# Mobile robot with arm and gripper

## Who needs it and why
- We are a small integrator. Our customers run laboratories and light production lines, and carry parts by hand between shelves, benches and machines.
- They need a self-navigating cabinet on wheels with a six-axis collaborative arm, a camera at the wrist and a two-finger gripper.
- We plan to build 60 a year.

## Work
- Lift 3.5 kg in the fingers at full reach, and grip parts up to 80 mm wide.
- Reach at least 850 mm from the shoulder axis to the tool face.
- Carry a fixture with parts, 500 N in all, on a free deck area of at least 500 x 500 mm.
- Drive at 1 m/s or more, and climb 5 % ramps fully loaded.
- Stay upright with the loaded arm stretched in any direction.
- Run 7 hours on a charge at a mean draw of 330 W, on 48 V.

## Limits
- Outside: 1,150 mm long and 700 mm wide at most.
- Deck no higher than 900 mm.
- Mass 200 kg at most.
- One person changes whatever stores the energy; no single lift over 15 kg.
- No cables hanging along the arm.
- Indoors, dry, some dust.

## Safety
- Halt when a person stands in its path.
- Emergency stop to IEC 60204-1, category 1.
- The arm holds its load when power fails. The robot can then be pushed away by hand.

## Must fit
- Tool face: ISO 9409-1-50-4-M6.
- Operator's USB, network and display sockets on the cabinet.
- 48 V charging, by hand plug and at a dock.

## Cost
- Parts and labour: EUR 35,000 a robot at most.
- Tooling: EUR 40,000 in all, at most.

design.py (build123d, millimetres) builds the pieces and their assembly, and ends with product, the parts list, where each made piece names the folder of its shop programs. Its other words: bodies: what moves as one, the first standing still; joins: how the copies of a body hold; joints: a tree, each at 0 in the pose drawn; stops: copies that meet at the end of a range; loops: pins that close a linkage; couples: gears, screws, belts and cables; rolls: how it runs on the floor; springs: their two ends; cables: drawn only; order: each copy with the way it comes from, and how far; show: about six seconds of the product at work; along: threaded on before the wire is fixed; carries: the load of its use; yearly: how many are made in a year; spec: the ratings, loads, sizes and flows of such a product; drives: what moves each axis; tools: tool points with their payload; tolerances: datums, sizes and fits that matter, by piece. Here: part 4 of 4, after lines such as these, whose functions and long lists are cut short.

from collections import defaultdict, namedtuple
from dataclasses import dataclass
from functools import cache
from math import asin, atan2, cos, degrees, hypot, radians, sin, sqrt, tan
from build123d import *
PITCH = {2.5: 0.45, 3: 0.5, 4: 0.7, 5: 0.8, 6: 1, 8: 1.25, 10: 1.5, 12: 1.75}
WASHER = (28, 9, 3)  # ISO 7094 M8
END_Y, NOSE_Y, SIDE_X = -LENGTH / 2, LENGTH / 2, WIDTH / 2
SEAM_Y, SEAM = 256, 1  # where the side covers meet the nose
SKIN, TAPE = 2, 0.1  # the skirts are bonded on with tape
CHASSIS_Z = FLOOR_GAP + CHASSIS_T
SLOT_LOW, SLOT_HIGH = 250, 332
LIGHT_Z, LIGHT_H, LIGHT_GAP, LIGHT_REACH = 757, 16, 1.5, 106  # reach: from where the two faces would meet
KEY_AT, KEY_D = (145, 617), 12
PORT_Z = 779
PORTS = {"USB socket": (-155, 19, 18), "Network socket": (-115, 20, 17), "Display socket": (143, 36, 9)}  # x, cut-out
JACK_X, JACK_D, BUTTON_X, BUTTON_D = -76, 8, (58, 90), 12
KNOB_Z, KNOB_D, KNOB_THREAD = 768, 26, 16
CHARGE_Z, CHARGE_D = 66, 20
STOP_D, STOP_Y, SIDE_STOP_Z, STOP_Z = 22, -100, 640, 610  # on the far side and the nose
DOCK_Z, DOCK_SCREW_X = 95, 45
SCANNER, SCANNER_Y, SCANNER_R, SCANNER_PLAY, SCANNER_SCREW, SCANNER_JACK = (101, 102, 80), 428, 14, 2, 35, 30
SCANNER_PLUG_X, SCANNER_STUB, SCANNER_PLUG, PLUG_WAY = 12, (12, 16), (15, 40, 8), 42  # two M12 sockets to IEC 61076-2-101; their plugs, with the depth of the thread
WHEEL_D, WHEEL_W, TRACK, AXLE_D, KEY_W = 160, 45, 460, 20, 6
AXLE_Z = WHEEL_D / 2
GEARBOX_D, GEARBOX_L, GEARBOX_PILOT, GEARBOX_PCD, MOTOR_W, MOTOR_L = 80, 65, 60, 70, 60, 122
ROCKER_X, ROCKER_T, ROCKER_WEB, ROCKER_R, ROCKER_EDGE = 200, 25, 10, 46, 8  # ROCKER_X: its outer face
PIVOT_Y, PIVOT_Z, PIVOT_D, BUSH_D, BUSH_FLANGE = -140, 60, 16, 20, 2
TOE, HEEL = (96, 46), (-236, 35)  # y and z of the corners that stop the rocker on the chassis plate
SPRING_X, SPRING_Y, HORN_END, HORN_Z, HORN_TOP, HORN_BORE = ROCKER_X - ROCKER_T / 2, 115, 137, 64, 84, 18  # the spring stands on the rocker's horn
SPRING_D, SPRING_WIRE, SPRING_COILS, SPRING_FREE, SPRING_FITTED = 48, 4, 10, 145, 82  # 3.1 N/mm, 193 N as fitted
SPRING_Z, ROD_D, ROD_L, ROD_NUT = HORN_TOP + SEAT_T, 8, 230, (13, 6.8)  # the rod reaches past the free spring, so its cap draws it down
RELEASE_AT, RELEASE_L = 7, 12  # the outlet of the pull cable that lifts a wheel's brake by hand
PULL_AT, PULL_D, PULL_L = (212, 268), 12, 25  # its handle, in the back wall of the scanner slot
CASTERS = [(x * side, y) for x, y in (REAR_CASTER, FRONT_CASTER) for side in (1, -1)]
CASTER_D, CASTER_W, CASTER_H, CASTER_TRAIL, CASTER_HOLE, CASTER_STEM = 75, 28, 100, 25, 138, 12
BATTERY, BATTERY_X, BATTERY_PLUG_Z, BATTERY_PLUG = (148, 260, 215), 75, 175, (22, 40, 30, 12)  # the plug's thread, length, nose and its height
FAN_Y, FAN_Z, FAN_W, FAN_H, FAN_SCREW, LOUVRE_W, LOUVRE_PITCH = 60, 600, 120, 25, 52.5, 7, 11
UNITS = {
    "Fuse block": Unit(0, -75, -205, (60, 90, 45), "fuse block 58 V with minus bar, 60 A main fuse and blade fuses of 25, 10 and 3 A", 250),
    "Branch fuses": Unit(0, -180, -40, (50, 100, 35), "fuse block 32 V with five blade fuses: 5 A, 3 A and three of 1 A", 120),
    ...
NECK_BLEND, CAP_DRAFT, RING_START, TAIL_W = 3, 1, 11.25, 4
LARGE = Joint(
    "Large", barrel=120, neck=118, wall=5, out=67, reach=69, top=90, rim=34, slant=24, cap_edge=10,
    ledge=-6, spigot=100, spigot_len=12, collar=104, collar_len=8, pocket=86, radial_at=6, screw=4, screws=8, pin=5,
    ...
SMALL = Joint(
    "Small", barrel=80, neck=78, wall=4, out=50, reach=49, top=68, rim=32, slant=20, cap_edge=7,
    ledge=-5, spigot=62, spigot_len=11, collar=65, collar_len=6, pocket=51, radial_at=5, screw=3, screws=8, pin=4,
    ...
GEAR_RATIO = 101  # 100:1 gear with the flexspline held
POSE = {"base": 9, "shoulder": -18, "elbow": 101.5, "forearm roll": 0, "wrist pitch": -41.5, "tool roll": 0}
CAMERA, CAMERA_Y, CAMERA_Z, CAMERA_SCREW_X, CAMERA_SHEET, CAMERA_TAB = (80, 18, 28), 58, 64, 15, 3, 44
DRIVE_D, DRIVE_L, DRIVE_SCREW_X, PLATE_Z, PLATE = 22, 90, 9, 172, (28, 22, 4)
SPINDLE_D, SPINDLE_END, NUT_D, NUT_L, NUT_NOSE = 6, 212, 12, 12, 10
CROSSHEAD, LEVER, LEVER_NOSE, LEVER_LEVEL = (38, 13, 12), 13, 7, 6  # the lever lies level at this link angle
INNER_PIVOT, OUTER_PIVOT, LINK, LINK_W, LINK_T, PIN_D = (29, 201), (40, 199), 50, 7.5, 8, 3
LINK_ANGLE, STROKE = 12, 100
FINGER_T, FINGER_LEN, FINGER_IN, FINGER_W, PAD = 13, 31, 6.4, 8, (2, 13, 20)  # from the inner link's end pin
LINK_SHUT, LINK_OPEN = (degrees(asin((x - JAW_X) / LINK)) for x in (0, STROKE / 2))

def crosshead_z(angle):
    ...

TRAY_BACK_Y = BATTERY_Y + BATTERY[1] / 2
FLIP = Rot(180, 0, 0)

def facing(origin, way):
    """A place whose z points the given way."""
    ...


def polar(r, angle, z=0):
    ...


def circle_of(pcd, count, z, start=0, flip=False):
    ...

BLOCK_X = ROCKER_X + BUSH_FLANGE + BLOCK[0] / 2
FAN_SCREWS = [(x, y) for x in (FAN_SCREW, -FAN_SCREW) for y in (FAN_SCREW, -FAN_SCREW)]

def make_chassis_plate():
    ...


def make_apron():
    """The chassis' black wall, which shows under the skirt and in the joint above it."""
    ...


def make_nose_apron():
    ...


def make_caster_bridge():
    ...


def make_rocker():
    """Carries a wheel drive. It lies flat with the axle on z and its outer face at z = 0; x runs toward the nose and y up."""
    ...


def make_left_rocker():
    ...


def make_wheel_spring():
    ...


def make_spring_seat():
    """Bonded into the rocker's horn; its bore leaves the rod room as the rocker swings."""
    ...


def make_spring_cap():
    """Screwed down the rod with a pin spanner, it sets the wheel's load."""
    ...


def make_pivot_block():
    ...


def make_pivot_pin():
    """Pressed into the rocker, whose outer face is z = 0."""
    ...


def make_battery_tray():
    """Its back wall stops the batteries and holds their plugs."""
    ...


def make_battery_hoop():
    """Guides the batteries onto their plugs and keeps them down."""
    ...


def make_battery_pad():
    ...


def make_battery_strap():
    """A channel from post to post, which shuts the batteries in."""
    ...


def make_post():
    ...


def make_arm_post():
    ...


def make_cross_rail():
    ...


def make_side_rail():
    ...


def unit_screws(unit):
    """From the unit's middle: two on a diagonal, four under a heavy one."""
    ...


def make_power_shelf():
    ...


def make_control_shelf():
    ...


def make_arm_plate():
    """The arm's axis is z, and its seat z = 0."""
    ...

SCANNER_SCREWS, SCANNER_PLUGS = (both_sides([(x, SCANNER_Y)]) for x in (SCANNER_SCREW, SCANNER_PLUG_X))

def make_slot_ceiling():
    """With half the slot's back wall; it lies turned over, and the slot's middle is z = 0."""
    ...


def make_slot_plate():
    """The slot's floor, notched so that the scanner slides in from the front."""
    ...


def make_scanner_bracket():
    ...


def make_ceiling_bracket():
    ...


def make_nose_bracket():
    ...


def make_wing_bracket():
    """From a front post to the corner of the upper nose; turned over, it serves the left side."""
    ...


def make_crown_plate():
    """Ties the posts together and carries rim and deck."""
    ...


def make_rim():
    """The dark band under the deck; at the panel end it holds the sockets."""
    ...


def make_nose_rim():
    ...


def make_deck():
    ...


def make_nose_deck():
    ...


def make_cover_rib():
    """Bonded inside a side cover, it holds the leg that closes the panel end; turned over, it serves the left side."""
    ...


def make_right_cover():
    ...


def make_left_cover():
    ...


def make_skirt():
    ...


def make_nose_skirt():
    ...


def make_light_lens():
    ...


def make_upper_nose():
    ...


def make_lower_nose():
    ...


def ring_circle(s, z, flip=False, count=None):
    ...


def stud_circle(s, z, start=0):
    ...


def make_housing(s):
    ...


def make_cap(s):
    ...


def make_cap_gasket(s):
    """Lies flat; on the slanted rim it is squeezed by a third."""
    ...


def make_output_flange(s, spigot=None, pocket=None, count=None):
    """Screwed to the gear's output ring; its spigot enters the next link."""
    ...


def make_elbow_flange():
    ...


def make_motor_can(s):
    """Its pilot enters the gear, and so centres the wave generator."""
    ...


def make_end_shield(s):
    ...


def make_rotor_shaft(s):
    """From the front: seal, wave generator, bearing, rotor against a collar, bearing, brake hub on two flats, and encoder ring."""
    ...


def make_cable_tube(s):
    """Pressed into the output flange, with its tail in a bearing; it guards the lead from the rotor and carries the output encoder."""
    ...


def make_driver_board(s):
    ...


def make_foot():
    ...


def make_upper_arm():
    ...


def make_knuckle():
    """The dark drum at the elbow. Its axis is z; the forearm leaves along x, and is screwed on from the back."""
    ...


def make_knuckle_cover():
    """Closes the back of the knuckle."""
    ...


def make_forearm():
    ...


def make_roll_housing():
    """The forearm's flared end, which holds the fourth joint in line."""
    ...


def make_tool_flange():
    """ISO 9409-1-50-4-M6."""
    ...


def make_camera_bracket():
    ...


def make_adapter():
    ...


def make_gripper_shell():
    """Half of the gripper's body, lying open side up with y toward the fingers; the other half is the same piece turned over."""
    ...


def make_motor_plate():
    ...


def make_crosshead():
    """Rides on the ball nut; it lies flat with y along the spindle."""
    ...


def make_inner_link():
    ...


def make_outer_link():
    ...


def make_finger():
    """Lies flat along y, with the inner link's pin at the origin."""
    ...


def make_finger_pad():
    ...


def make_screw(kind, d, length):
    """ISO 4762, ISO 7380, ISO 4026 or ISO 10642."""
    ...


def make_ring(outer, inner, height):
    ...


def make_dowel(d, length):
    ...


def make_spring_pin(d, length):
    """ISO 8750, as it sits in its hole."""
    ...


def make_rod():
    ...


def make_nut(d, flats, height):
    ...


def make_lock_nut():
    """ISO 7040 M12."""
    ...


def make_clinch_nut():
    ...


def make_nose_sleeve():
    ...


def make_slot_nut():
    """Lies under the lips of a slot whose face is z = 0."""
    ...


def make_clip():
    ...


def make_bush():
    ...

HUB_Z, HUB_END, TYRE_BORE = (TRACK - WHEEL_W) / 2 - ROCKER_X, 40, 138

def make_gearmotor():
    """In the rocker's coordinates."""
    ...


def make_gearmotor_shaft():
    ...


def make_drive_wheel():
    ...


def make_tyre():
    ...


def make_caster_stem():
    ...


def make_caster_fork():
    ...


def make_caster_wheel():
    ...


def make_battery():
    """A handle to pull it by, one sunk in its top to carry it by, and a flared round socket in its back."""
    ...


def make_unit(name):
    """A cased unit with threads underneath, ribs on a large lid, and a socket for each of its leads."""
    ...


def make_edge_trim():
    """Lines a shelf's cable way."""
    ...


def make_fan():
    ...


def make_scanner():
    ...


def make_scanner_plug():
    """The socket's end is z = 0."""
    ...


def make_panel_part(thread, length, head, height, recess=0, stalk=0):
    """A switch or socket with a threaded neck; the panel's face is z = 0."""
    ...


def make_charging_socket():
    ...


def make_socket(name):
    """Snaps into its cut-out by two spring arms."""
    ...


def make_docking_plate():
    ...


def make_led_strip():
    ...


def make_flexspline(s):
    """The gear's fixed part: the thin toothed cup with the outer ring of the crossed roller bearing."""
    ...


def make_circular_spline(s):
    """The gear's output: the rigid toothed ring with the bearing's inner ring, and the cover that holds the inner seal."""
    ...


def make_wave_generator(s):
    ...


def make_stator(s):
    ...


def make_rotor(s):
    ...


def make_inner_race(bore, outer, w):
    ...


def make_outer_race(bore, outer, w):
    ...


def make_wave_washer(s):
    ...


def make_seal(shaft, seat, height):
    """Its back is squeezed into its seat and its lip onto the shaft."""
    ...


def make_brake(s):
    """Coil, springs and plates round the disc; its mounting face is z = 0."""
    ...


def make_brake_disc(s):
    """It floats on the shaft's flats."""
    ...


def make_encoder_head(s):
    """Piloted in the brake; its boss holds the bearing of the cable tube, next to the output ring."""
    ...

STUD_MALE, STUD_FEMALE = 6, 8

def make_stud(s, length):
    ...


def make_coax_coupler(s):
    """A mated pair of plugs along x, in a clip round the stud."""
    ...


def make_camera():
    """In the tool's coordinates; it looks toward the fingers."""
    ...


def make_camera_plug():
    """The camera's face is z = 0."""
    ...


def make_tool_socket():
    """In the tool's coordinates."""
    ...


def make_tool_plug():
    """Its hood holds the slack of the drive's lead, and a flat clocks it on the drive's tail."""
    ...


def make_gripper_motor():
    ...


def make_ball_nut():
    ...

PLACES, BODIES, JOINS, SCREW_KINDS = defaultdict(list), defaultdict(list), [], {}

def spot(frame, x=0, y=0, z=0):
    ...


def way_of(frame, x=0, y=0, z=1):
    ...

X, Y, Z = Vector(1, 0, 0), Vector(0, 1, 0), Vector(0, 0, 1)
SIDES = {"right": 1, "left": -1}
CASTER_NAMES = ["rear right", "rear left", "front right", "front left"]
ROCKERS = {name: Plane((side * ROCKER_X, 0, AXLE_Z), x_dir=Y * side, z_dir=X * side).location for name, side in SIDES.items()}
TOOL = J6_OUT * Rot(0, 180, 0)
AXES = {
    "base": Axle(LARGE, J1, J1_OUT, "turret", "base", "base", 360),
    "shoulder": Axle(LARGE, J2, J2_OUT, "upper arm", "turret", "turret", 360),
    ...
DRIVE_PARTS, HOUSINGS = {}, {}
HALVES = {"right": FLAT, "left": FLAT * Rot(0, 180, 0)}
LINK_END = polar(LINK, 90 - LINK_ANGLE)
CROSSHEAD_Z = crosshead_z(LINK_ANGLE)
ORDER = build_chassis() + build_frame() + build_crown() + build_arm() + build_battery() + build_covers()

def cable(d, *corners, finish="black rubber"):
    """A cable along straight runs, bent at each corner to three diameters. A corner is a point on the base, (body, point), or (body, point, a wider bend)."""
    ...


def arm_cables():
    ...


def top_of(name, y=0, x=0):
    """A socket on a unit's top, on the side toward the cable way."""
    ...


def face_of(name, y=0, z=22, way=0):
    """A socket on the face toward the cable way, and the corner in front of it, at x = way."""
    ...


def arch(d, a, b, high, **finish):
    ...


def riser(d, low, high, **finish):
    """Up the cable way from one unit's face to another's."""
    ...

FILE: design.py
def base_cables():
    red, grey, yellow = ({"finish": f"{colour} rubber"} for colour in ("red", "grey", "yellow"))
    wheels, plugs_end = top_of("Wheel driver", -30), SLOT_LOW - SCANNER_STUB[1] + SCANNER_PLUG[2] - SCANNER_PLUG[1]
    network, guard = ([(x, y, 180), (x, y, plugs_end)] for x, y in SCANNER_PLUGS)
    cables = [
        *[cable(10, (x, TRAY_BACK_Y + BATTERY_PLUG[1], BATTERY_PLUG_Z), (x, 20, BATTERY_PLUG_Z), (x, 20, 342), (way, UNITS["Fuse block"].y + y, 342), *face_of("Fuse block", y, 25, way)[::-1], **red)
          for x, y, way in ((BATTERY_X, 12, 10), (-BATTERY_X, 32, -8))],
        cable(8, minus := top_of("Fuse block"), (minus.X, minus.Y, 545), (minus.X, wheels.Y, 545), (wheels.X, wheels.Y, 545), wheels),
        riser(8, face_of("Fuse block", -25, 30, -12), face_of("Arm controller", -150, 40, -12)),
        arch(8, top_of("Fuse block", -30), top_of("First contactor", -10), 490, **red),
        arch(8, top_of("First contactor", 10, 25), top_of("Second contactor", -5, 25), 490, **red),
        arch(8, top_of("Second contactor", 12), top_of("Wheel driver", -50), 520, **red),
        riser(8, face_of("Second contactor", 0, 45, 12), face_of("Arm controller", -135, 40, 12), **red),
        arch(6, top_of("Fuse block", 30), top_of("Converter", -60), 470, **red),
        arch(6, top_of("Wheel driver", 50), top_of("Brake chopper", 50), 470, **red),
        arch(4, top_of("First contactor", 10, 38), top_of("Precharge relay", -25), 475, **red),
        arch(4, top_of("Precharge relay", 25), top_of("Second contactor", -12, 40), 475, **red),
        arch(3, top_of("Safety controller", -25, 65), top_of("Precharge relay", 35, 22), 500, **yellow),
        riser(4, face_of("Fuse block", -8, 30, -14), face_of("Arm controller", -120, 40, -14), **red),
        cable(4, *face_of("Fuse block", -8, 12, -28), *face_of("Brake relay", -10, 12, -28)[::-1], **red),
        riser(4, face_of("Brake relay", 8, 35, -10), face_of("Arm controller", 20, 30, -10), **red),
        arch(4, top_of("Brake relay", 8, 38), top_of("Wheel driver", -60, 43), 470, **red),
        arch(3, top_of("Safety controller", 25), top_of("Brake relay", -6, 3), 505, **yellow),
        arch(3, top_of("Charge relay", 20, 25), top_of("Safety controller", 20, 78), 532, **yellow),
        riser(4, face_of("Safety controller", -25, 60, 18), face_of("Computer", 25, 20, 18), **grey),
        cable(8, (0, END_Y + 30, CHARGE_Z), (0, -100, CHARGE_Z), (-163, -100, CHARGE_Z), (-163, -100, 260), (-163, 125, 260), (-10, 125, 260), *face_of("Charge relay", -15, 25, -10)[::-1], **red),
        cable(8, (0, NOSE_Y, DOCK_Z), (0, 300, DOCK_Z), (-10, 160, 200), *face_of("Charge relay", 20, 25, -10)[::-1], **red),
        arch(8, top_of("Charge relay", -20, 25), top_of("Fuse block", 25, 30), 522, **red),
        arch(5, top_of("Converter", -10, 40), top_of("Branch fuses", -38), 455),
        cable(5, feed := top_of("Branch fuses", -20), (feed.X, feed.Y, 480), (-12, feed.Y - 25, 480), *face_of("Computer", 45, 25, -12)[::-1]),
        arch(4, top_of("Branch fuses", -2), top_of("Safety controller", -5), 508),
        arch(4, top_of("Computer", 80), top_of("Router", -20), 660, **grey),
        cable(5, face_of("Computer", 80, 45)[0], face_of("Arm controller", -40, 45)[0], **grey),
        riser(4, face_of("Wheel driver", -60, 18, 14), face_of("Computer", 90, 20, 14), **grey),
        riser(4, face_of("Safety controller", 20, 40, -2), face_of("Arm controller", -10, 30, -2), **yellow),
        arch(3, top_of("Safety controller", -25, 20), top_of("Second contactor", 18, 36), 505, **yellow),
        arch(3, top_of("Safety controller", -25, 45), top_of("First contactor", -15, 36), 530, **yellow),
        arch(3, top_of("Safety controller", 25, 20), top_of("Wheel driver", -60, 25), 500, **yellow),
        cable(5, *face_of("Safety controller", 28, 18, 2), (2, -37, 225), (2, 220, 225), (2, 300, 180), *guard, **yellow),
        cable(4, *face_of("Router", 30, 15, 18), (18, 130, 180), *network, **grey),
        cable(3, feed := top_of("Branch fuses", 38, 22), (feed.X, feed.Y, 510), (-250, FAN_Y, 510), (-250, FAN_Y, FAN_Z - FAN_W / 2 + 1.5), (SKIN + FAN_H - SIDE_X, FAN_Y, FAN_Z - FAN_W / 2 + 1.5)),
        cable(4, top_of("Safety controller", 25, 50), top_of("Safety controller", 25, 50) + Z * 25, (150, 180, 508), (0, 290, 508), (0, 400, STOP_Z), (0, NOSE_Y - 40, STOP_Z), **yellow),
        cable(4, top_of("Safety controller", 10, 16), top_of("Safety controller", 10, 16) + Z * 50, (-245, STOP_Y, 533), (-245, STOP_Y, SIDE_STOP_Z), (40 - SIDE_X, STOP_Y, SIDE_STOP_Z), **yellow),
        cable(3, top_of("Safety controller", -10, 76), top_of("Safety controller", -10, 76) + Z * 20, (KEY_AT[0], -400, 503), (KEY_AT[0], -400, KEY_AT[1]), (KEY_AT[0], END_Y + 25, KEY_AT[1]), **yellow),
        cable(3, hold := top_of("Safety controller", -8, 55), (hold.X, hold.Y, 510), (hold.X, -400, 510), (BUTTON_X[1], -400, PORT_Z), (BUTTON_X[1], END_Y + SKIN + 20, PORT_Z), **yellow),
        cable(3, (0, END_Y + SKIN + 35, KNOB_Z), (0, -380, KNOB_Z), (0, -380, 470), (switch := top_of("Fuse block", -30, 30)) + Z * 42, switch, **yellow),
    ]
    for k, (x, depth) in enumerate([(x, SKIN + 22) for x, _, _ in PORTS.values()] + [(JACK_X, SKIN + 15)] + [(BUTTON_X[0], SKIN + 20)]):
        socket, level = top_of("Computer", -85 + 22 * k, 10 * (k % 2)), 728 + 5 * k
        cables.append(cable(4, (x, END_Y + depth, PORT_Z - 2), (x, -455, PORT_Z - 2), (x, -400, level), (x, -270, level), (socket.X, socket.Y, level), socket, **grey))
    for k, (name, side) in enumerate(SIDES.items()):
        plug = spot(ROCKERS[name], 0, MOTOR_W / 2 + 8, 25 - ROCKER_WEB - GEARBOX_L - MOTOR_L)
        socket, corner = face_of("Wheel driver", -30 + 25 * k, 18, side * 12)
        cables.append(cable(8, socket, corner, (corner.X, corner.Y, 300), (plug.X, 0, 200), (f"{name} rocker", plug), finish="orange rubber"))
        outlet, pull = spot(ROCKERS[name], 0, MOTOR_W / 2 + RELEASE_L, RELEASE_AT - ROCKER_WEB - GEARBOX_L - MOTOR_L), side * PULL_AT[0]  # the brake's pull cable, in wide bends
        cables.append(cable(5, (f"{name} rocker", outlet), (f"{name} rocker", (outlet.X, 0, 175), 50), ("base", (side * 120, 110, 175), 50), ("base", (pull, 185, PULL_AT[1]), 50),
                            (pull, SEAM_Y + SKIN - PULL_L, PULL_AT[1])))
        gauge, (socket, corner) = side * (BATTERY_X - 8), face_of("Computer", 10 + 47 * k, 20, 18)
        cables.append(cable(4, (gauge, TRAY_BACK_Y + BATTERY_PLUG[1], BATTERY_PLUG_Z), (gauge, 0, BATTERY_PLUG_Z), (gauge, 0, 300), (corner.X, corner.Y, 355), corner, socket, **grey))
        strip, feed = Vector(side * (SIDE_X - 3 * SKIN), END_Y + LIGHT_REACH - 8, LIGHT_Z), top_of("Branch fuses", 16 + 18 * k)
        cables.append(cable(3, strip, (side * 200, strip.Y, LIGHT_Z), (side * 200, strip.Y, 540), (side * 200, -345, 495), (side * 200, feed.Y, 495), (feed.X, feed.Y, 495), feed))
    return cables


# ================================================================ pieces
WHITE, GREY, DARK, BLACK, METAL = "#eef0f2 paint", "#dde0e4 paint", "#4b4d50 paint", "#1c1c1e paint", "aluminium"
ALU, SHEET_ALU, PROFILE, STEEL = "aluminium 6061-T6", "aluminium 5052-H32", "aluminium 6063-T6", "mild steel S235"
MADE = {
    "Chassis plate": (STEEL, BLACK), "Apron": (STEEL, BLACK), "Nose apron": (STEEL, BLACK), "Caster bridge": (STEEL, BLACK),
    "Rocker": (ALU, METAL), "Left rocker": (ALU, METAL), "Pivot block": (ALU, METAL), "Pivot pin": ("stainless steel 303", "stainless steel"),
    "Wheel spring": ("spring steel", "zinc steel"), "Spring seat": (ALU, METAL), "Spring cap": (ALU, METAL),
    "Battery tray": (STEEL, BLACK), "Battery hoop": (STEEL, BLACK), "Battery strap": ("galvanised steel DX51D", "zinc steel"),
    "Battery pad": ("foam", "#1c1c1e foam"), "Wing bracket": ("galvanised steel DX51D", "zinc steel"), "Cover rib": (SHEET_ALU, METAL),
    "Post": (PROFILE, METAL), "Arm post": (PROFILE, METAL), "Cross rail": (PROFILE, METAL), "Side rail": (PROFILE, METAL),
    "Power shelf": (SHEET_ALU, METAL), "Control shelf": (SHEET_ALU, METAL), "Arm plate": (ALU, METAL), "Slot plate": (SHEET_ALU, WHITE), "Nose bracket": ("galvanised steel DX51D", "zinc steel"),
    "Slot ceiling": (SHEET_ALU, WHITE), "Scanner bracket": (STEEL, BLACK), "Ceiling bracket": ("galvanised steel DX51D", "zinc steel"),
    "Crown plate": (SHEET_ALU, "#333436 paint"), "Rim": (SHEET_ALU, "#333436 paint"), "Nose rim": (SHEET_ALU, "#333436 paint"), "Deck": (SHEET_ALU, WHITE), "Nose deck": (SHEET_ALU, WHITE),
    "Right cover": (SHEET_ALU, WHITE), "Left cover": (SHEET_ALU, WHITE), "Skirt": (SHEET_ALU, WHITE), "Nose skirt": (SHEET_ALU, WHITE),
    "Upper nose": ("ABS", "#eef0f2 plastic"), "Lower nose": ("ABS", "#eef0f2 plastic"), "Light lens": ("acrylic", "#ffffff plastic"),
    "Foot": (ALU, METAL), "Upper arm": (ALU, GREY), "Elbow flange": ("aluminium 7075-T6", METAL), "Knuckle": (ALU, DARK), "Knuckle cover": ("PA12", "#4b4d50 plastic"),
    "Forearm": (ALU, GREY), "Roll housing": (ALU, GREY), "Tool flange": (ALU, DARK), "Camera bracket": (SHEET_ALU, BLACK), "Gripper adapter": (ALU, DARK),
    "Gripper shell": (ALU, "#2c2d2f aluminium"), "Motor plate": (ALU, METAL), "Crosshead": ("alloy steel 42CrMo4", "blackened steel"),
    "Inner link": ("aluminium 7075-T6", "#38393b aluminium"), "Outer link": ("aluminium 7075-T6", "#38393b aluminium"), "Finger": ("aluminium 7075-T6", "#38393b aluminium"), "Finger pad": ("rubber NBR", "black rubber"),
} | {f"{s.name} {piece}": entry for s in (LARGE, SMALL) for piece, entry in {
    "housing": ("aluminium A356", GREY), "cap": ("ABS", "#55575a plastic"), "cap gasket": ("foam", "#4b4d50 foam"), "output flange": ("aluminium 7075-T6", METAL), "motor can": (ALU, METAL),
    "end shield": (ALU, METAL), "rotor shaft": ("alloy steel 42CrMo4", "steel"), "cable tube": (ALU, METAL), "driver board": ("FR4", "green plastic")}.items()}


def thread(male, d, start, end, pitch=None):
    return {"male": male, "d": d, "pitch": pitch or PITCH[d], "from": start, "to": end}


def threads_at(places, d, depth):
    return [thread(False, d, p.position, spot(p, z=-depth)) for p in places]


def bought(order, finish, grams, threads=(), **more):
    return {"bought": order, "finish": finish, "grams": grams} | ({"threads": list(threads)} if threads else {}) | more


def panel_thread(d, length):
    return [thread(True, d, (0, 0, 0), (0, 0, -length), 1)]


def joint_parts(s):
    gear, m = f"strain wave reducer size {s.gear_size}, 100:1, hollow, high-torque version, with crossed roller bearing", s.small_screw
    brake, encoder = f"spring-applied brake 48 V {s.torque[3]} N m", "dual magnetic encoder, 17 bit on the rotor and 20 bit absolute on the output"
    motor = f"frameless motor {s.stator} x {s.stack}, 48 V {s.watts} W, {s.torque[2]} N m"
    tail = f"thin-section ball bearing {s.tail_bearing}-2RS, {s.tail} x {s.tail_race} x {TAIL_W}"
    grams = lambda large, small: large if s is LARGE else small
    stud = lambda length: [thread(True, m, (0, 0, 0), (0, 0, -STUD_MALE)), thread(False, m, (0, 0, length), (0, 0, length - STUD_FEMALE))]
    return {f"{s.name} {piece}": entry for piece, entry in {
        "flexspline": bought(gear, "steel", grams(600, 215)),
        "circular spline": bought(gear, "steel", grams(580, 160), threads_at(ring_circle(s, s.gear_z, flip=True), s.screw, s.ring_screw_len - s.collar_len + 2)),
        "wave generator": bought(gear, "steel", grams(170, 40)),
        "stator": bought(motor, "copper", grams(500, 130)),
        "rotor": bought(motor, "nickel", grams(175, 37)),
        "bearing inner ring": {"bought": f"BEARING {s.bearing}"},
        "bearing outer ring": {"bought": f"BEARING {s.bearing}"},
        "wave washer": bought(f"wave spring washer for a {s.race} mm bearing", "blackened steel", grams(0.8, 0.55), flexible=True),
        "brake": bought(brake, "blackened steel", grams(240, 75), threads_at(stud_circle(s, s.brake_len), m, 6)),
        "brake disc": bought(brake, "steel", grams(40, 15)),
        "rotor encoder ring": bought(f"magnetic encoder ring {s.encoder} x {s.journal - 1}", "black plastic", grams(15, 5)),
        "output encoder ring": bought(f"magnetic encoder ring {s.encoder} x {s.tail}", "black plastic", grams(18, 6)),
        "encoder head": bought(f"{encoder}, read head {s.brake} mm with bearing seat, 3.3 V", "green plastic", grams(28, 11)),
        "shaft seal": bought(f"radial lip seal {s.collar} x {s.seal_seat} x {s.collar_len // 2}, turned to size by its maker", "black rubber", grams(8, 3), material="rubber NBR"),
        "inner seal": bought(f"radial lip seal {s.journal - 1} x {s.seal} x {s.seal_w}", "black rubber", grams(3, 1.3), material="rubber NBR"),
        "tail bearing inner ring": bought(tail, "steel", grams(1.3, 1)),
        "tail bearing outer ring": bought(tail, "steel", grams(2.9, 2.1)),
        "board stud": bought(f"hexagon stud M{m} x {s.stud}, male and female", "brass", grams(2, 1.2), stud(s.stud)),
        "cap stud": bought(f"hexagon stud M{m} x {s.post}, male and female", "brass", grams(5, 2.6), stud(s.post)),
        "coax coupler": bought(f"MMCX plug and jack, 50 ohm, in a nylon clip for an M{m} stud", "nickel", 1.5),
    }.items()}


GEARMOTOR = "servo gearmotor 48 V 400 W with planetary gearbox 20:1, 24 N m at the output, encoder and holding brake with hand release by pull cable"
SPINDLE_DRIVE = "brushless servo motor 22 x 90, 48 V 25 W with encoder, brake, CAN controller, 9:1 gearbox, thrust bearing and ball screw 6 x 1, 1200 N static"
WHEEL = "drive wheel 160 x 45, aluminium hub with keyed bore 20 and cast-on tread"
CASTER = "swivel caster 75 mm, polyurethane, 100 kg, stem M12"
DARK_SCREWS = [(2.5, 10), (2.5, 20), (3, 12)]  # in the caps and the gripper
PANEL_NUTS = {8: 11, 12: 14, 16: 19, 20: 24, 22: 27}
BOUGHT = joint_parts(LARGE) | joint_parts(SMALL) | {
    "Wheel gearmotor": bought(GEARMOTOR, "#2a2a2c paint", 3500, threads_at(circle_of(GEARBOX_PCD, 4, -ROCKER_WEB, 45), 6, 13)),
    "Wheel gearmotor shaft": bought(GEARMOTOR, "steel", 300, threads_at([Pos(0, 0, HUB_END - 0.5)], 8, 21)),
    "Drive wheel": bought(WHEEL, METAL, 1000), "Tyre": bought(WHEEL, "#b5532a rubber", 280),  # hub and polyurethane tread of one wheel
    "Caster stem": bought(CASTER, "zinc steel", 160, [thread(True, CASTER_STEM, (0, 0, CASTER_H), (0, 0, CASTER_H + 20))]),
    "Caster fork": bought(CASTER, "zinc steel", 330), "Caster wheel": bought(CASTER, "#b5532a rubber", 210), "Caster nut": {"bought": "ISO7040 M12"},
    "Spring rod": {"bought": f"ROD M{ROD_D}x{ROD_L}"}, "Rod nut": {"bought": f"ISO4032 M{ROD_D}"},
    "Clinch nut": {"bought": "CLINCH M4"}, "Edge trim": bought("self-adhesive rubber edge trim, 1 m", "black rubber", 16, material="rubber NBR"),
    "Pivot bush": bought("flanged sintered bronze bush 16 x 20 x 22", "bronze", 20, material="sintered bronze"), "Pivot clip": {"bought": "DIN6799 12"},
    "Lead grommet": bought("cable bush 6 x 3 x 5.5", "black rubber", 0.15, material="rubber NBR"),
    "Coax grommet": bought("slit cable bush 6 x 1.2 x 5.5, which grips its lead when pressed in", "black rubber", 0.2, material="rubber NBR"),
    "Large lead grommet": bought("cable bush 8 x 5 x 7.5", "black rubber", 0.3, material="rubber NBR"),
    "Tool socket": bought("keyed round socket 24 mm, four spring contacts, 48 V 2 A", "black plastic", 3), "Tool plug": bought("keyed round blind-mate plug with hood 22 mm, four contacts, 48 V 2 A", "black plastic", 4),
    "Nose sleeve": bought("flanged brass sleeve 4.3 x 8 x 3.5, flange 14 x 1", "brass", 2.2, material="brass"),
    "Large washer": bought("extra large washer M8 to ISO 7094, 9 x 28 x 3", "zinc steel", 13),
    "Slot nut": bought("slot nut M6 for an 8 mm slot", "zinc steel", 12, [thread(False, 6, (0, 0, -2), (0, 0, -10))]),
    "Battery": bought("lithium iron phosphate battery 48 V 28 Ah, 30 A, 148 x 260 x 215 mm and 15 kg at most, for parallel use, with protection board, thermistor, charge gauge with CAN, switched output, two handles and glides", "#27466e paint", 14600),
    "Battery plug": bought("floating blind-mate battery plug 60 V 50 A with signal pins, M22", "black plastic", 60, panel_thread(*BATTERY_PLUG[:2])),
    "Fan": bought("fan 120 mm 24 V 3 W with filter, finger guard and M4 inserts", "black plastic", 200, threads_at([Pos(x, y) * FLIP for x, y in FAN_SCREWS], 4, 10)),
    "Laser scanner": bought("safety laser scanner 24 V 4 W, PL d, 275 degrees, 3 m protective field, with measuring data", "black plastic", 670,
                            threads_at(circle_of(2 * SCANNER_SCREW, 2, 0, flip=True), 5, 9) + [thread(True, SCANNER_STUB[0], p.position, spot(p, z=-SCANNER_STUB[1]), 1) for p in circle_of(2 * SCANNER_PLUG_X, 2, 0)]),
    "Scanner plug": bought("straight M12 cable plug, coded for its socket", "black plastic", 15, [thread(False, SCANNER_STUB[0], (0, 0, SCANNER_PLUG[2]), (0, 0, -0.5), 1)]),
    "USB socket": bought("snap-in double USB 3 panel socket", "#3c63b8 plastic", 15), "Network socket": bought("snap-in RJ45 panel socket", "nickel", 15),
    "Display socket": bought("snap-in display panel socket", "#77797c plastic", 18),
    "Audio jack": bought("panel jack 3.5 mm, M8", "black plastic", 5, panel_thread(JACK_D, 15)),
    "Main switch": bought("rotary main switch with knob, 60 V 2 A, M16", "black plastic", 35, panel_thread(KNOB_THREAD, 35)),
    "Push button": bought("push button 12 mm, 24 V 1 A", "#2a2a2c plastic", 10, panel_thread(BUTTON_D, 20)),
    "Key switch": bought("key switch 12 mm with three positions: run, release the arm, release the wheels; 24 V 1 A", WHITE, 20, panel_thread(KEY_D, 25)),
    "Stop button": bought("emergency stop button 22 mm, two break contacts, 24 V 3 A", "red plastic", 60, panel_thread(STOP_D, 40)),
    "Pull handle": bought("pull handle that latches when turned, with pull cable 0.4 m, M12", "yellow plastic", 40, panel_thread(PULL_D, PULL_L)),
    "Charging socket": bought("charging socket with pilot contact and dust flap, 60 V 20 A, M20", "black plastic", 45, panel_thread(CHARGE_D, 30)),
    "Docking plate": bought("docking plate with two copper contacts, 60 V 30 A", "black plastic", 120),
    "LED strip": bought("flexible LED strip 24 V 2 W", "white plastic", 8),
    "Depth camera": bought("stereo depth camera 12 V 3 W, GMSL2, fed over its coaxial lead", "#d5d8dc paint", 75, threads_at([facing((x, CAMERA_Y, CAMERA_Z), -Y) for x in (CAMERA_SCREW_X, -CAMERA_SCREW_X)], 3, 7)),
    "Camera plug": bought("right-angle FAKRA plug with latch, 50 ohm", "#3c63b8 plastic", 4, material="PA6"),
    "Gripper motor": bought(SPINDLE_DRIVE, "steel", 190, threads_at(circle_of(2 * DRIVE_SCREW_X, 2, PLATE_Z), 2.5, 6)),

    "Ball screw": bought(SPINDLE_DRIVE, "steel", 12), "Ball nut": bought(SPINDLE_DRIVE, "steel", 11, [thread(True, NUT_NOSE, (0, 0, 0), (0, 0, 8), 1)]),
} | {f"Dowel {size}": {"bought": f"ISO2338 {size}"} for size in ("6x16", "3x28", "3x12")
} | {f"Spring pin {size}": bought(f"coiled spring pin ISO 8750 {size}", "blackened steel", grams, material="spring steel") for size, grams in (("5x14", 1.3), ("4x14", 0.85), ("4x8", 0.5))
} | {name: bought(unit.order, "#3a3d42 paint" if "Safety" not in name else "yellow plastic", unit.grams, threads_at([Pos(x, y) * FLIP for x, y in unit_screws(unit)], 4, 8)) for name, unit in UNITS.items()} | {
    f"Panel nut M{d}": bought(f"panel nut M{d} x 1", "nickel", round(0.02 * (flats ** 2 - 0.9 * d ** 2), 1), [thread(False, d, (0, 0, 0), (0, 0, 3), 1)]) for d, flats in PANEL_NUTS.items()} | {
    name: {"bought": {"Cap": "ISO4762", "Button": "ISO7380", "Set": "ISO4026", "Countersunk": "ISO10642"}[kind] + f" M{d}x{length}", "finish": "blackened steel" if kind == "Cap" or (d, length) in DARK_SCREWS else "zinc steel"}
    for name, (kind, d, length) in SCREW_KINDS.items()}


def copies(name, piece):
    return [place * piece for place in PLACES[name]]


if __name__ == "__main__":
    assembly = Compound(children=[
        *copies("Chassis plate", make_chassis_plate()),  # Chassis plate
        *copies("Caster bridge", make_caster_bridge()),  # Caster bridge
        *copies("Apron", make_apron()),  # Apron
        *copies("Nose apron", make_nose_apron()),  # Nose apron
        *copies("Rocker", make_rocker()),  # Rocker
        *copies("Pivot pin", make_pivot_pin()),  # Pivot pin
        *copies("Pivot block", make_pivot_block()),  # Pivot block
        *copies("Wheel spring", make_wheel_spring()),  # Wheel spring
        *copies("Spring seat", make_spring_seat()),  # Spring seat
        *copies("Spring cap", make_spring_cap()),  # Spring cap
        *copies("Battery hoop", make_battery_hoop()),  # Battery hoop
        *copies("Left rocker", make_left_rocker()),  # Left rocker
        *copies("Battery tray", make_battery_tray()),  # Battery tray
        *copies("Post", make_post()),  # Post
        *copies("Slot plate", make_slot_plate()),  # Slot plate
        *copies("Slot ceiling", make_slot_ceiling()),  # Slot ceiling
        *copies("Scanner bracket", make_scanner_bracket()),  # Scanner bracket
        *copies("Ceiling bracket", make_ceiling_bracket()),  # Ceiling bracket
        *copies("Arm post", make_arm_post()),  # Arm post
        *copies("Power shelf", make_power_shelf()),  # Power shelf
        *copies("Cross rail", make_cross_rail()),  # Cross rail
        *copies("Side rail", make_side_rail()),  # Side rail
        *copies("Control shelf", make_control_shelf()),  # Control shelf
        *copies("Arm plate", make_arm_plate()),  # Arm plate
        *copies("Crown plate", make_crown_plate()),  # Crown plate
        *copies("Rim", make_rim()),  # Rim
        *copies("Nose rim", make_nose_rim()),  # Nose rim
        *copies("Light lens", make_light_lens()),  # Light lens
        *copies("Large motor can", make_motor_can(LARGE)),  # Large motor can
        *copies("Large rotor shaft", make_rotor_shaft(LARGE)),  # Large rotor shaft
        *copies("Large end shield", make_end_shield(LARGE)),  # Large end shield
        *copies("Large housing", make_housing(LARGE)),  # Large housing
        *copies("Large output flange", make_output_flange(LARGE)),  # Large output flange
        *copies("Large cable tube", make_cable_tube(LARGE)),  # Large cable tube
        *copies("Large driver board", make_driver_board(LARGE)),  # Large driver board
        *copies("Large cap gasket", make_cap_gasket(LARGE)),  # Large cap gasket
        *copies("Large cap", make_cap(LARGE)),  # Large cap
        *copies("Foot", make_foot()),  # Foot
        *copies("Upper arm", make_upper_arm()),  # Upper arm
        *copies("Elbow flange", make_elbow_flange()),  # Elbow flange
        *copies("Knuckle", make_knuckle()),  # Knuckle
        *copies("Forearm", make_forearm()),  # Forearm
        *copies("Knuckle cover", make_knuckle_cover()),  # Knuckle cover
        *copies("Small motor can", make_motor_can(SMALL)),  # Small motor can
        *copies("Small rotor shaft", make_rotor_shaft(SMALL)),  # Small rotor shaft
        *copies("Small end shield", make_end_shield(SMALL)),  # Small end shield
        *copies("Roll housing", make_roll_housing()),  # Roll housing
        *copies("Small output flange", make_output_flange(SMALL)),  # Small output flange
        *copies("Small cable tube", make_cable_tube(SMALL)),  # Small cable tube
        *copies("Small driver board", make_driver_board(SMALL)),  # Small driver board
        *copies("Small housing", make_housing(SMALL)),  # Small housing
        *copies("Small cap gasket", make_cap_gasket(SMALL)),  # Small cap gasket
        *copies("Small cap", make_cap(SMALL)),  # Small cap
        *copies("Tool flange", make_tool_flange()),  # Tool flange
        *copies("Camera bracket", make_camera_bracket()),  # Camera bracket
        *copies("Gripper adapter", make_adapter()),  # Gripper adapter
        *copies("Gripper shell", make_gripper_shell()),  # Gripper shell
        *copies("Motor plate", make_motor_plate()),  # Motor plate
        *copies("Crosshead", make_crosshead()),  # Crosshead
        *copies("Finger", make_finger()),  # Finger
        *copies("Finger pad", make_finger_pad()),  # Finger pad
        *copies("Inner link", make_inner_link()),  # Inner link
        *copies("Outer link", make_outer_link()),  # Outer link
        *copies("Battery strap", make_battery_strap()),  # Battery strap
        *copies("Battery pad", make_battery_pad()),  # Battery pad
        *copies("Nose bracket", make_nose_bracket()),  # Nose bracket
        *copies("Wing bracket", make_wing_bracket()),  # Wing bracket
        *copies("Cover rib", make_cover_rib()),  # Cover rib
        *copies("Skirt", make_skirt()),  # Skirt
        *copies("Nose skirt", make_nose_skirt()),  # Nose skirt
        *copies("Deck", make_deck()),  # Deck
        *copies("Nose deck", make_nose_deck()),  # Nose deck
        *copies("Lower nose", make_lower_nose()),  # Lower nose
        *copies("Upper nose", make_upper_nose()),  # Upper nose
        *copies("Right cover", make_right_cover()),  # Right cover
        *copies("Left cover", make_left_cover()),  # Left cover
        *copies("Clinch nut", make_clinch_nut()),  # Clinch nut
        *copies("Caster stem", make_caster_stem()),  # Caster stem
        *copies("Caster fork", make_caster_fork()),  # Caster fork
        *copies("Caster wheel", make_caster_wheel()),  # Caster wheel
        *copies("Caster nut", make_lock_nut()),  # Caster nut
        *copies("Wheel gearmotor", make_gearmotor()),  # Wheel gearmotor
        *copies("Wheel gearmotor shaft", make_gearmotor_shaft()),  # Wheel gearmotor shaft
        *copies("Drive wheel", make_drive_wheel()),  # Drive wheel
        *copies("Tyre", make_tyre()),  # Tyre
        *copies("Large washer", make_ring(*WASHER)),  # Large washer
        *copies("Pivot bush", make_bush()),  # Pivot bush
        *copies("Pivot clip", make_clip()),  # Pivot clip
        *copies("Spring rod", make_rod()),  # Spring rod
        *copies("Rod nut", make_nut(ROD_D, *ROD_NUT)),  # Rod nut
        *copies("Fan", make_fan()),  # Fan
        *copies("Slot nut", make_slot_nut()),  # Slot nut
        *copies("Pull handle", make_panel_part(PULL_D, PULL_L, 22, 24, stalk=16)),  # Pull handle
        *copies("Laser scanner", make_scanner()),  # Laser scanner
        *copies("Scanner plug", make_scanner_plug()),  # Scanner plug
        *copies("Edge trim", make_edge_trim()),  # Edge trim
        *copies("Fuse block", make_unit("Fuse block")),  # Fuse block
        *copies("Converter", make_unit("Converter")),  # Converter
        *copies("Branch fuses", make_unit("Branch fuses")),  # Branch fuses
        *copies("Charge relay", make_unit("Charge relay")),  # Charge relay
        *copies("Precharge relay", make_unit("Precharge relay")),  # Precharge relay
        *copies("Brake chopper", make_unit("Brake chopper")),  # Brake chopper
        *copies("First contactor", make_unit("First contactor")),  # First contactor
        *copies("Second contactor", make_unit("Second contactor")),  # Second contactor
        *copies("Safety controller", make_unit("Safety controller")),  # Safety controller
        *copies("Brake relay", make_unit("Brake relay")),  # Brake relay
        *copies("Wheel driver", make_unit("Wheel driver")),  # Wheel driver
        *copies("Arm controller", make_unit("Arm controller")),  # Arm controller
        *copies("Computer", make_unit("Computer")),  # Computer
        *copies("Router", make_unit("Router")),  # Router
        *copies("Dowel 6x16", make_dowel(6, 16)),  # Dowel 6x16
        *copies("USB socket", make_socket("USB socket")),  # USB socket
        *copies("Network socket", make_socket("Network socket")),  # Network socket
        *copies("Display socket", make_socket("Display socket")),  # Display socket
        *copies("Audio jack", make_panel_part(JACK_D, 15, 10, 1.5, recess=3.6)),  # Audio jack
        *copies("Panel nut M8", make_nut(8, PANEL_NUTS[8], 3)),  # Panel nut M8
        *copies("Main switch", make_panel_part(KNOB_THREAD, 35, KNOB_D, 14)),  # Main switch
        *copies("Panel nut M16", make_nut(16, PANEL_NUTS[16], 3)),  # Panel nut M16
        *copies("Push button", make_panel_part(BUTTON_D, 20, 14, 7, recess=9)),  # Push button
        *copies("Panel nut M12", make_nut(12, PANEL_NUTS[12], 3)),  # Panel nut M12
        *copies("LED strip", make_led_strip()),  # LED strip
        *copies("Large bearing outer ring", make_outer_race(LARGE.journal, LARGE.race, LARGE.race_w)),  # Large bearing outer ring
        *copies("Large bearing inner ring", make_inner_race(LARGE.journal, LARGE.race, LARGE.race_w)),  # Large bearing inner ring
        *copies("Large stator", make_stator(LARGE)),  # Large stator
        *copies("Large lead grommet", make_ring(LARGE.grommet[0] + 0.2, *LARGE.grommet[1:])),  # Large lead grommet
        *copies("Lead grommet", make_ring(SMALL.grommet[0] + 0.2, *SMALL.grommet[1:])),  # Lead grommet
        *copies("Coax grommet", make_ring(SMALL.grommet[0] + 0.2, 1.2, SMALL.grommet[2])),  # Coax grommet
        *copies("Large coax coupler", make_coax_coupler(LARGE)),  # Large coax coupler
        *copies("Small coax coupler", make_coax_coupler(SMALL)),  # Small coax coupler
        *copies("Tool socket", make_tool_socket()),  # Tool socket
        *copies("Tool plug", make_tool_plug()),  # Tool plug
        *copies("Spring pin 5x14", make_spring_pin(5, 14)),  # Spring pin 5x14
        *copies("Spring pin 4x14", make_spring_pin(4, 14)),  # Spring pin 4x14
        *copies("Spring pin 4x8", make_spring_pin(4, 8)),  # Spring pin 4x8
        *copies("Large rotor", make_rotor(LARGE)),  # Large rotor
        *copies("Large wave washer", make_wave_washer(LARGE)),  # Large wave washer
        *copies("Large brake", make_brake(LARGE)),  # Large brake
        *copies("Large brake disc", make_brake_disc(LARGE)),  # Large brake disc
        *copies("Large rotor encoder ring", make_ring(LARGE.encoder, LARGE.journal - 1, LARGE.encoder_len)),  # Large rotor encoder ring
        *copies("Large flexspline", make_flexspline(LARGE)),  # Large flexspline
        *copies("Large circular spline", make_circular_spline(LARGE)),  # Large circular spline
        *copies("Large wave generator", make_wave_generator(LARGE)),  # Large wave generator
        *copies("Large shaft seal", make_seal(LARGE.collar, LARGE.seal_seat, LARGE.collar_len / 2)),  # Large shaft seal
        *copies("Large inner seal", make_seal(LARGE.journal - 1, LARGE.seal, LARGE.seal_w)),  # Large inner seal
        *copies("Large tail bearing outer ring", make_outer_race(LARGE.tail, LARGE.tail_race, TAIL_W)),  # Large tail bearing outer ring
        *copies("Large tail bearing inner ring", make_inner_race(LARGE.tail, LARGE.tail_race, TAIL_W)),  # Large tail bearing inner ring
        *copies("Large output encoder ring", make_ring(LARGE.encoder, LARGE.tail, LARGE.encoder_len)),  # Large output encoder ring
        *copies("Large encoder head", make_encoder_head(LARGE)),  # Large encoder head
        *copies("Large board stud", make_stud(LARGE, LARGE.stud)),  # Large board stud
        *copies("Large cap stud", make_stud(LARGE, LARGE.post)),  # Large cap stud
        *copies("Small bearing outer ring", make_outer_race(SMALL.journal, SMALL.race, SMALL.race_w)),  # Small bearing outer ring
        *copies("Small bearing inner ring", make_inner_race(SMALL.journal, SMALL.race, SMALL.race_w)),  # Small bearing inner ring
        *copies("Small stator", make_stator(SMALL)),  # Small stator
        *copies("Small rotor", make_rotor(SMALL)),  # Small rotor
        *copies("Small wave washer", make_wave_washer(SMALL)),  # Small wave washer
        *copies("Small brake", make_brake(SMALL)),  # Small brake
        *copies("Small brake disc", make_brake_disc(SMALL)),  # Small brake disc
        *copies("Small rotor encoder ring", make_ring(SMALL.encoder, SMALL.journal - 1, SMALL.encoder_len)),  # Small rotor encoder ring
        *copies("Small flexspline", make_flexspline(SMALL)),  # Small flexspline
        *copies("Small circular spline", make_circular_spline(SMALL)),  # Small circular spline
        *copies("Small wave generator", make_wave_generator(SMALL)),  # Small wave generator
        *copies("Small shaft seal", make_seal(SMALL.collar, SMALL.seal_seat, SMALL.collar_len / 2)),  # Small shaft seal
        *copies("Small inner seal", make_seal(SMALL.journal - 1, SMALL.seal, SMALL.seal_w)),  # Small inner seal
        *copies("Small tail bearing outer ring", make_outer_race(SMALL.tail, SMALL.tail_race, TAIL_W)),  # Small tail bearing outer ring
        *copies("Small tail bearing inner ring", make_inner_race(SMALL.tail, SMALL.tail_race, TAIL_W)),  # Small tail bearing inner ring
        *copies("Small output encoder ring", make_ring(SMALL.encoder, SMALL.tail, SMALL.encoder_len)),  # Small output encoder ring
        *copies("Small encoder head", make_encoder_head(SMALL)),  # Small encoder head
        *copies("Small board stud", make_stud(SMALL, SMALL.stud)),  # Small board stud
        *copies("Small cap stud", make_stud(SMALL, SMALL.post)),  # Small cap stud
        *copies("Depth camera", make_camera()),  # Depth camera
        *copies("Camera plug", make_camera_plug()),  # Camera plug
        *copies("Dowel 3x28", make_dowel(3, 28)),  # Dowel 3x28
        *copies("Gripper motor", make_gripper_motor()),  # Gripper motor
        *copies("Ball screw", make_dowel(SPINDLE_D, SPINDLE_END - PLATE_Z + 12)),  # Ball screw
        *copies("Ball nut", make_ball_nut()),  # Ball nut
        *copies("Dowel 3x12", make_dowel(3, 12)),  # Dowel 3x12
        *copies("Battery", make_battery()),  # Battery
        *copies("Battery plug", make_panel_part(*BATTERY_PLUG)),  # Battery plug
        *copies("Charging socket", make_charging_socket()),  # Charging socket
        *copies("Panel nut M20", make_nut(20, PANEL_NUTS[20], 3)),  # Panel nut M20
        *copies("Docking plate", make_docking_plate()),  # Docking plate
        *copies("Stop button", make_panel_part(STOP_D, 40, 40, 30, stalk=29)),  # Stop button
        *copies("Panel nut M22", make_nut(22, PANEL_NUTS[22], 3)),  # Panel nut M22
        *copies("Nose sleeve", make_nose_sleeve()),  # Nose sleeve
        *copies("Key switch", make_panel_part(KEY_D, 25, 17, 2.5, recess=4)),  # Key switch
        *copies("Button screw M3x4", make_screw("Button", 3, 4)),  # Button screw M3x4
        *copies("Button screw M3x8, thread lock", make_screw("Button", 3, 8)),  # Button screw M3x8, thread lock
        *copies("Button screw M4x10", make_screw("Button", 4, 10)),  # Button screw M4x10
        *copies("Button screw M4x12", make_screw("Button", 4, 12)),  # Button screw M4x12
        *copies("Button screw M4x8", make_screw("Button", 4, 8)),  # Button screw M4x8
        *copies("Button screw M4x8, thread lock", make_screw("Button", 4, 8)),  # Button screw M4x8, thread lock
        *copies("Button screw M5x14, thread lock", make_screw("Button", 5, 14)),  # Button screw M5x14, thread lock
        *copies("Button screw M6x12, thread lock", make_screw("Button", 6, 12)),  # Button screw M6x12, thread lock
        *copies("Button screw M6x16, thread lock", make_screw("Button", 6, 16)),  # Button screw M6x16, thread lock
        *copies("Button screw M8x20, thread lock", make_screw("Button", 8, 20)),  # Button screw M8x20, thread lock
        *copies("Button screw M8x60, thread lock", make_screw("Button", 8, 60)),  # Button screw M8x60, thread lock
        *copies("Cap screw M2.5x10, thread lock", make_screw("Cap", 2.5, 10)),  # Cap screw M2.5x10, thread lock
        *copies("Cap screw M2.5x12, thread lock", make_screw("Cap", 2.5, 12)),  # Cap screw M2.5x12, thread lock
        *copies("Cap screw M2.5x6, thread lock", make_screw("Cap", 2.5, 6)),  # Cap screw M2.5x6, thread lock
        *copies("Cap screw M3x10", make_screw("Cap", 3, 10)),  # Cap screw M3x10
        *copies("Cap screw M3x12, thread lock", make_screw("Cap", 3, 12)),  # Cap screw M3x12, thread lock
        *copies("Cap screw M3x14, thread lock", make_screw("Cap", 3, 14)),  # Cap screw M3x14, thread lock
        *copies("Cap screw M3x16, thread lock", make_screw("Cap", 3, 16)),  # Cap screw M3x16, thread lock
        *copies("Cap screw M3x30, thread lock", make_screw("Cap", 3, 30)),  # Cap screw M3x30, thread lock
        *copies("Cap screw M4x16, thread lock", make_screw("Cap", 4, 16)),  # Cap screw M4x16, thread lock
        *copies("Cap screw M4x35, thread lock", make_screw("Cap", 4, 35)),  # Cap screw M4x35, thread lock
        *copies("Cap screw M5x20, thread lock", make_screw("Cap", 5, 20)),  # Cap screw M5x20, thread lock
        *copies("Cap screw M6x20, thread lock", make_screw("Cap", 6, 20)),  # Cap screw M6x20, thread lock
        *copies("Cap screw M6x30, thread lock", make_screw("Cap", 6, 30)),  # Cap screw M6x30, thread lock
        *copies("Cap screw M8x35, thread lock", make_screw("Cap", 8, 35)),  # Cap screw M8x35, thread lock
        *copies("Cap screw M8x40, thread lock", make_screw("Cap", 8, 40)),  # Cap screw M8x40, thread lock
        *copies("Cap screw M8x55, thread lock", make_screw("Cap", 8, 55)),  # Cap screw M8x55, thread lock
        *copies("Countersunk screw M2.5x10", make_screw("Countersunk", 2.5, 10)),  # Countersunk screw M2.5x10
        *copies("Countersunk screw M2.5x20, thread lock", make_screw("Countersunk", 2.5, 20)),  # Countersunk screw M2.5x20, thread lock
        *copies("Countersunk screw M2.5x8, thread lock", make_screw("Countersunk", 2.5, 8)),  # Countersunk screw M2.5x8, thread lock
        *copies("Countersunk screw M3x12", make_screw("Countersunk", 3, 12)),  # Countersunk screw M3x12
        *copies("Countersunk screw M3x12, thread lock", make_screw("Countersunk", 3, 12)),  # Countersunk screw M3x12, thread lock
        *copies("Countersunk screw M3x14, thread lock", make_screw("Countersunk", 3, 14)),  # Countersunk screw M3x14, thread lock
        *copies("Countersunk screw M3x8, thread lock", make_screw("Countersunk", 3, 8)),  # Countersunk screw M3x8, thread lock
        *copies("Countersunk screw M4x16, thread lock", make_screw("Countersunk", 4, 16)),  # Countersunk screw M4x16, thread lock
        *copies("Countersunk screw M5x14", make_screw("Countersunk", 5, 14)),  # Countersunk screw M5x14
        *copies("Countersunk screw M8x25, thread lock", make_screw("Countersunk", 8, 25)),  # Countersunk screw M8x25, thread lock
        *copies("Set screw M5x8, thread lock", make_screw("Set", 5, 8)),  # Set screw M5x8, thread lock
    ])


# ================================================================ motion
def hinge(name, on, moves, at, axis, **more):
    return {"name": name, "type": "hinge", "on": on, "moves": moves, "at": at, "axis": axis} | more


JOINTS, DRIVES, COUPLES, LOOPS, STOPS, SPRINGS = [], [], [], [], [], []
for name, (s, frame, _, body, out_body, on, limit) in AXES.items():
    stator, magnets, wave, spline = DRIVE_PARTS[name]
    JOINTS += [hinge(name, on, out_body if on == body else body, frame.position, way_of(frame), range=[-limit - POSE[name], limit - POSE[name]]),
               hinge(f"{name} rotor", body, f"{name} rotor", frame.position, way_of(frame))]
    DRIVES.append({"joint": name, "by": [stator, magnets], "rated": s.torque[0], "peak": s.torque[1], "speed": 180, "brake": True})
    COUPLES.append({"follows": f"{name} rotor", "drive": name, "ratio": GEAR_RATIO if on == body else -GEAR_RATIO, "between": [wave, spline], "unit": True})


def swing(corner):
    """How far the rocker turns until that rounded corner lands on the chassis plate."""
    along, up = abs(corner[0] - PIVOT_Y) - ROCKER_EDGE, corner[1] + ROCKER_EDGE - PIVOT_Z
    return degrees(atan2(up, along) + asin((PIVOT_Z - CHASSIS_Z - ROCKER_EDGE) / hypot(along, up)))


ROCKER_DROP, ROCKER_RISE = swing(TOE), swing(HEEL)  # 11 mm each way at the tyre; the foot of a 5 % ramp takes 9, a sill 10
for k, (name, side) in enumerate(SIDES.items(), 1):
    rocker = "Rocker-1" if side > 0 else "Left rocker-1"
    JOINTS += [hinge(f"{name} suspension", "base", f"{name} rocker", (side * BLOCK_X, PIVOT_Y, PIVOT_Z), X, range=[-ROCKER_DROP, ROCKER_RISE], holds_by="load"),  # the floor holds the tyre up against the spring
               hinge(f"{name} wheel", f"{name} rocker", f"{name} wheel", (side * TRACK / 2, 0, AXLE_Z), -X)]
    STOPS += [{"joint": f"{name} suspension", "at": at, "between": [rocker, "Chassis plate-1"]} for at in (-ROCKER_DROP, ROCKER_RISE)]
    SPRINGS.append({"copy": f"Wheel spring-{k}", "from": [f"{name} rocker", (side * SPRING_X, SPRING_Y, SPRING_Z)], "to": ["base", (side * SPRING_X, SPRING_Y, SPRING_Z + SPRING_FITTED)]})
    DRIVES.append({"joint": f"{name} wheel", "by": [f"Wheel gearmotor-{k}", f"Wheel gearmotor shaft-{k}"], "rated": 24, "peak": 50, "speed": 860, "brake": True})  # 1.2 m/s
for name, (x, y) in zip(CASTER_NAMES, CASTERS):
    JOINTS += [hinge(f"{name} swivel", "base", f"{name} fork", (x, y, CASTER_H - 8), Z), hinge(f"{name} caster", f"{name} fork", f"{name} caster", (x, y - CASTER_TRAIL, CASTER_D / 2), -X)]

GRIP_SHUT, GRIP_OPEN = (crosshead_z(angle) - CROSSHEAD_Z for angle in (LINK_SHUT, LINK_OPEN))
JOINTS += [{"name": "grip", "type": "slide", "on": "hand", "moves": "crosshead", "at": spot(TOOL, z=CROSSHEAD_Z), "axis": way_of(TOOL), "range": [GRIP_SHUT, GRIP_OPEN]},
           hinge("spindle", "hand", "spindle", spot(TOOL, z=PLATE_Z), way_of(TOOL))]
DRIVES.append({"joint": "grip", "by": ["Gripper motor-1", "Ball screw-1"], "rated": 800, "peak": 1000, "speed": 19, "brake": True})  # about 90 N at each jaw
COUPLES.append({"follows": "spindle", "drive": "grip", "ratio": -360, "between": ["Ball screw-1", "Ball nut-1"], "unit": True})
STOPS += [{"joint": "grip", "at": GRIP_SHUT, "between": ["Finger pad-1", "Finger pad-2"]}, {"joint": "grip", "at": GRIP_OPEN, "between": ["Crosshead-1", "Gripper shell-1"]}]
for name, half in HALVES.items():
    axis, inner, outer = way_of(half, z=-1), half * Pos(*INNER_PIVOT), half * Pos(*OUTER_PIVOT)
    JOINTS += [hinge(f"{name} inner link", "hand", f"{name} inner link", inner.position, axis), hinge(f"{name} outer link", "hand", f"{name} outer link", outer.position, axis),
               hinge(f"{name} finger", f"{name} inner link", f"{name} finger", spot(inner, *LINK_END), axis)]
    LOOPS += [{"between": [f"{name} finger", f"{name} outer link"], "at": spot(outer, *LINK_END), "axis": axis},
              {"type": "slot", "between": ["crosshead", f"{name} inner link"], "at": spot(inner, *polar(LEVER, 180 + LEVER_LEVEL - LINK_ANGLE)), "axis": axis, "along": way_of(half, 1, 0, 0)}]

product = {
    "name": "Mobile manipulator with a six-axis cobot arm and gripper",
    "yearly": 60,
    "pieces": {name: {"folder": name.lower().replace(" ", "_"), "material": material, "finish": finish} for name, (material, finish) in MADE.items()} | BOUGHT,
    "bodies": dict(BODIES),
    "joins": JOINS,
    "joints": JOINTS,
    "drives": DRIVES,
    "couples": COUPLES,
    "loops": LOOPS,
    "stops": STOPS,
    "springs": SPRINGS,
    "rolls": {"along": Y, "wheels": [[f"{name} wheel", f"Tyre-{k}"] for k, name in enumerate(SIDES, 1)] + [[f"{name} caster", f"Caster wheel-{k}"] for k, name in enumerate(CASTER_NAMES, 1)]},
    "tools": [{"on": "Finger-1", "at": spot(TOOL, z=INNER_PIVOT[1] + LINK_END[1] + FINGER_LEN - PAD[2] / 2), "payload_kg": 3.5}],  # 5 kg at the flange, less gripper and camera
    # Rails
    # 48 V, 60 A: both batteries (switched on by the main switch), each over 2 x 6 mm2 and a signal pair, to the fuse block; a CAN lead from each takes its charge and current to the computer.
    # Socket and docking plate charge them at up to 20 A through the charge relay and the 25 A fuse. The relay passes the socket's pilot and the dock's state to the safety controller,
    # which keeps the torque off the wheels while a plug is in, and reports both to the computer.
    # 48 V drives, 60 A fuse: first and second contactor in series, then wheel driver (2 x 10 A, 30 A peak), brake chopper and arm controller (5 A, limited and fused at 15 A).
    # These are single cores of 16 mm2: red for plus, and black back to the fuse block's minus bar. Every other cable holds both its poles.
    # The precharge relay bridges the second contactor, which closes only once the 47 ohm resistor has charged the drivers' capacitors.
    # 48 V standby, 3 A fuse, ahead of the contactors: through the arm controller to the logic and encoders of each joint, which so keep their place through a stop.
    # 48 V brakes, 1.1 A: from the same fuse through both contacts of the brake relay, to the wheel driver's brake outputs and, over a core of its own, to the brake coil of each joint.
    # 24 V, 12 A: 10 A fuse, converter, branch fuses, then computer (5 A), safety controller (3 A), fan and each LED strip (1 A). The router is fed over its network lead.
    # The safety controller's leads feed the scanner and the logic of wheel driver and arm controller. The scanner's second lead goes to the router.
    # Wheels: one hybrid cable from the wheel driver to each gearmotor carries its phases, brake and encoder.
    # Arm: a lead of loose, fine-stranded FEP cores in a braided sleeve (drive rail, standby rail, brake rail, CAN) runs from the arm controller from board to board: six cores and contacts
    # of 3 A a pole up to the elbow (18 A). The wrist (8 A) has four a pole (12 A), from the elbow board's outlet behind a 10 A fuse; the tool socket (2 A) hangs on the last board's
    # outlet behind 1.5 A. The cores twist singly, and a slack loop under each cap takes up the turn. Each board drives its motor (large 12 A, 16 A peak, over two cores of 0.5 mm2
    # a phase; small 3 A, 4 A peak), switches its brake, reads that switch back and reads its encoder head. It stores its turn count, which the brake keeps true.
    # The large motor's plug is an Amass MR30-M with one contact a phase, for 15 A and 30 A at peak. Both cores of a phase are soldered into its cup once they are through the can's bush.
    # The camera's pictures and its 12 V pass over a micro-coaxial lead of its own, in six lengths that couple under the caps. In each output flange it lies in a loose coil of
    # four turns, tied at its outer end, which takes a whole turn of the joint either way by bending.
    # Stop: a person in the scanner's field brings wheels and arm to a halt under power (category 2). A stop button does the same; after 0.6 s the safety controller opens the brake
    # relay, which closes all eight brakes whatever the boards do, and after 0.7 s both contactors (category 1). It limits reversing and turning on the spot to 0.3 m/s.
    # With the contactors open, the key switch lets it close the brake relay alone. For the arm it does so while the right push button is held, and one joint lifts its brake and
    # shorts its motor to damp it; for the wheels it does so up to 0.3 m/s, and the robot can be pushed. With flat batteries, a pull handle in the scanner slot does it for each wheel.
    # Each cable ends in a keyed plug; those of the arm take their contacts once the leads are threaded, before the caps go on. The plugs in the cabinet and on the boards, and cable ties, are left out
    "cables": base_cables() + arm_cables(),
    "order": ORDER,
    "carries": [{"on": ["Deck-1"], "newtons": 500}],  # a fixture with its parts
    "tolerances": {"Large housing": {"general": "ISO 2768-mK", "datums": [[0, LARGE.gear_pcd / 2 - 2, LARGE.seat_z], [0, LARGE.gear / 2, LARGE.seat_z - 10]],
                                     "features": [{"at": [0, LARGE.gear / 2, LARGE.seat_z - 10], "size": "H8", "ra": 1.6}]}},
    "show": [
        {"move": {"roll": 400, "shoulder": 18, "elbow": -10, "grip": GRIP_OPEN}, "seconds": 1.2},
        {"move": {"base": 111, "forearm roll": 40, "wrist pitch": -40, "tool roll": 90}, "seconds": 1.2},
        {"move": {"shoulder": -27, "elbow": -20, "forearm roll": 0, "wrist pitch": -12}, "seconds": 1},
        {"move": {"grip": -5}, "seconds": 0.5},
        {"move": {"shoulder": 12, "elbow": -5, "wrist pitch": -30}, "seconds": 0.8},
        {"move": {"base": 0, "tool roll": 0}, "seconds": 1},
        {"move": {"shoulder": 2, "elbow": 0, "wrist pitch": -20}, "seconds": 0.6},
        {"move": {"grip": GRIP_OPEN}, "seconds": 0.5},
    ],
    "spec": {"grams": 195000, "volts": 48, "watts": 330, "run_hours": 7,
             "mates": [["Tool flange-1", "PCD 50"]]},
}
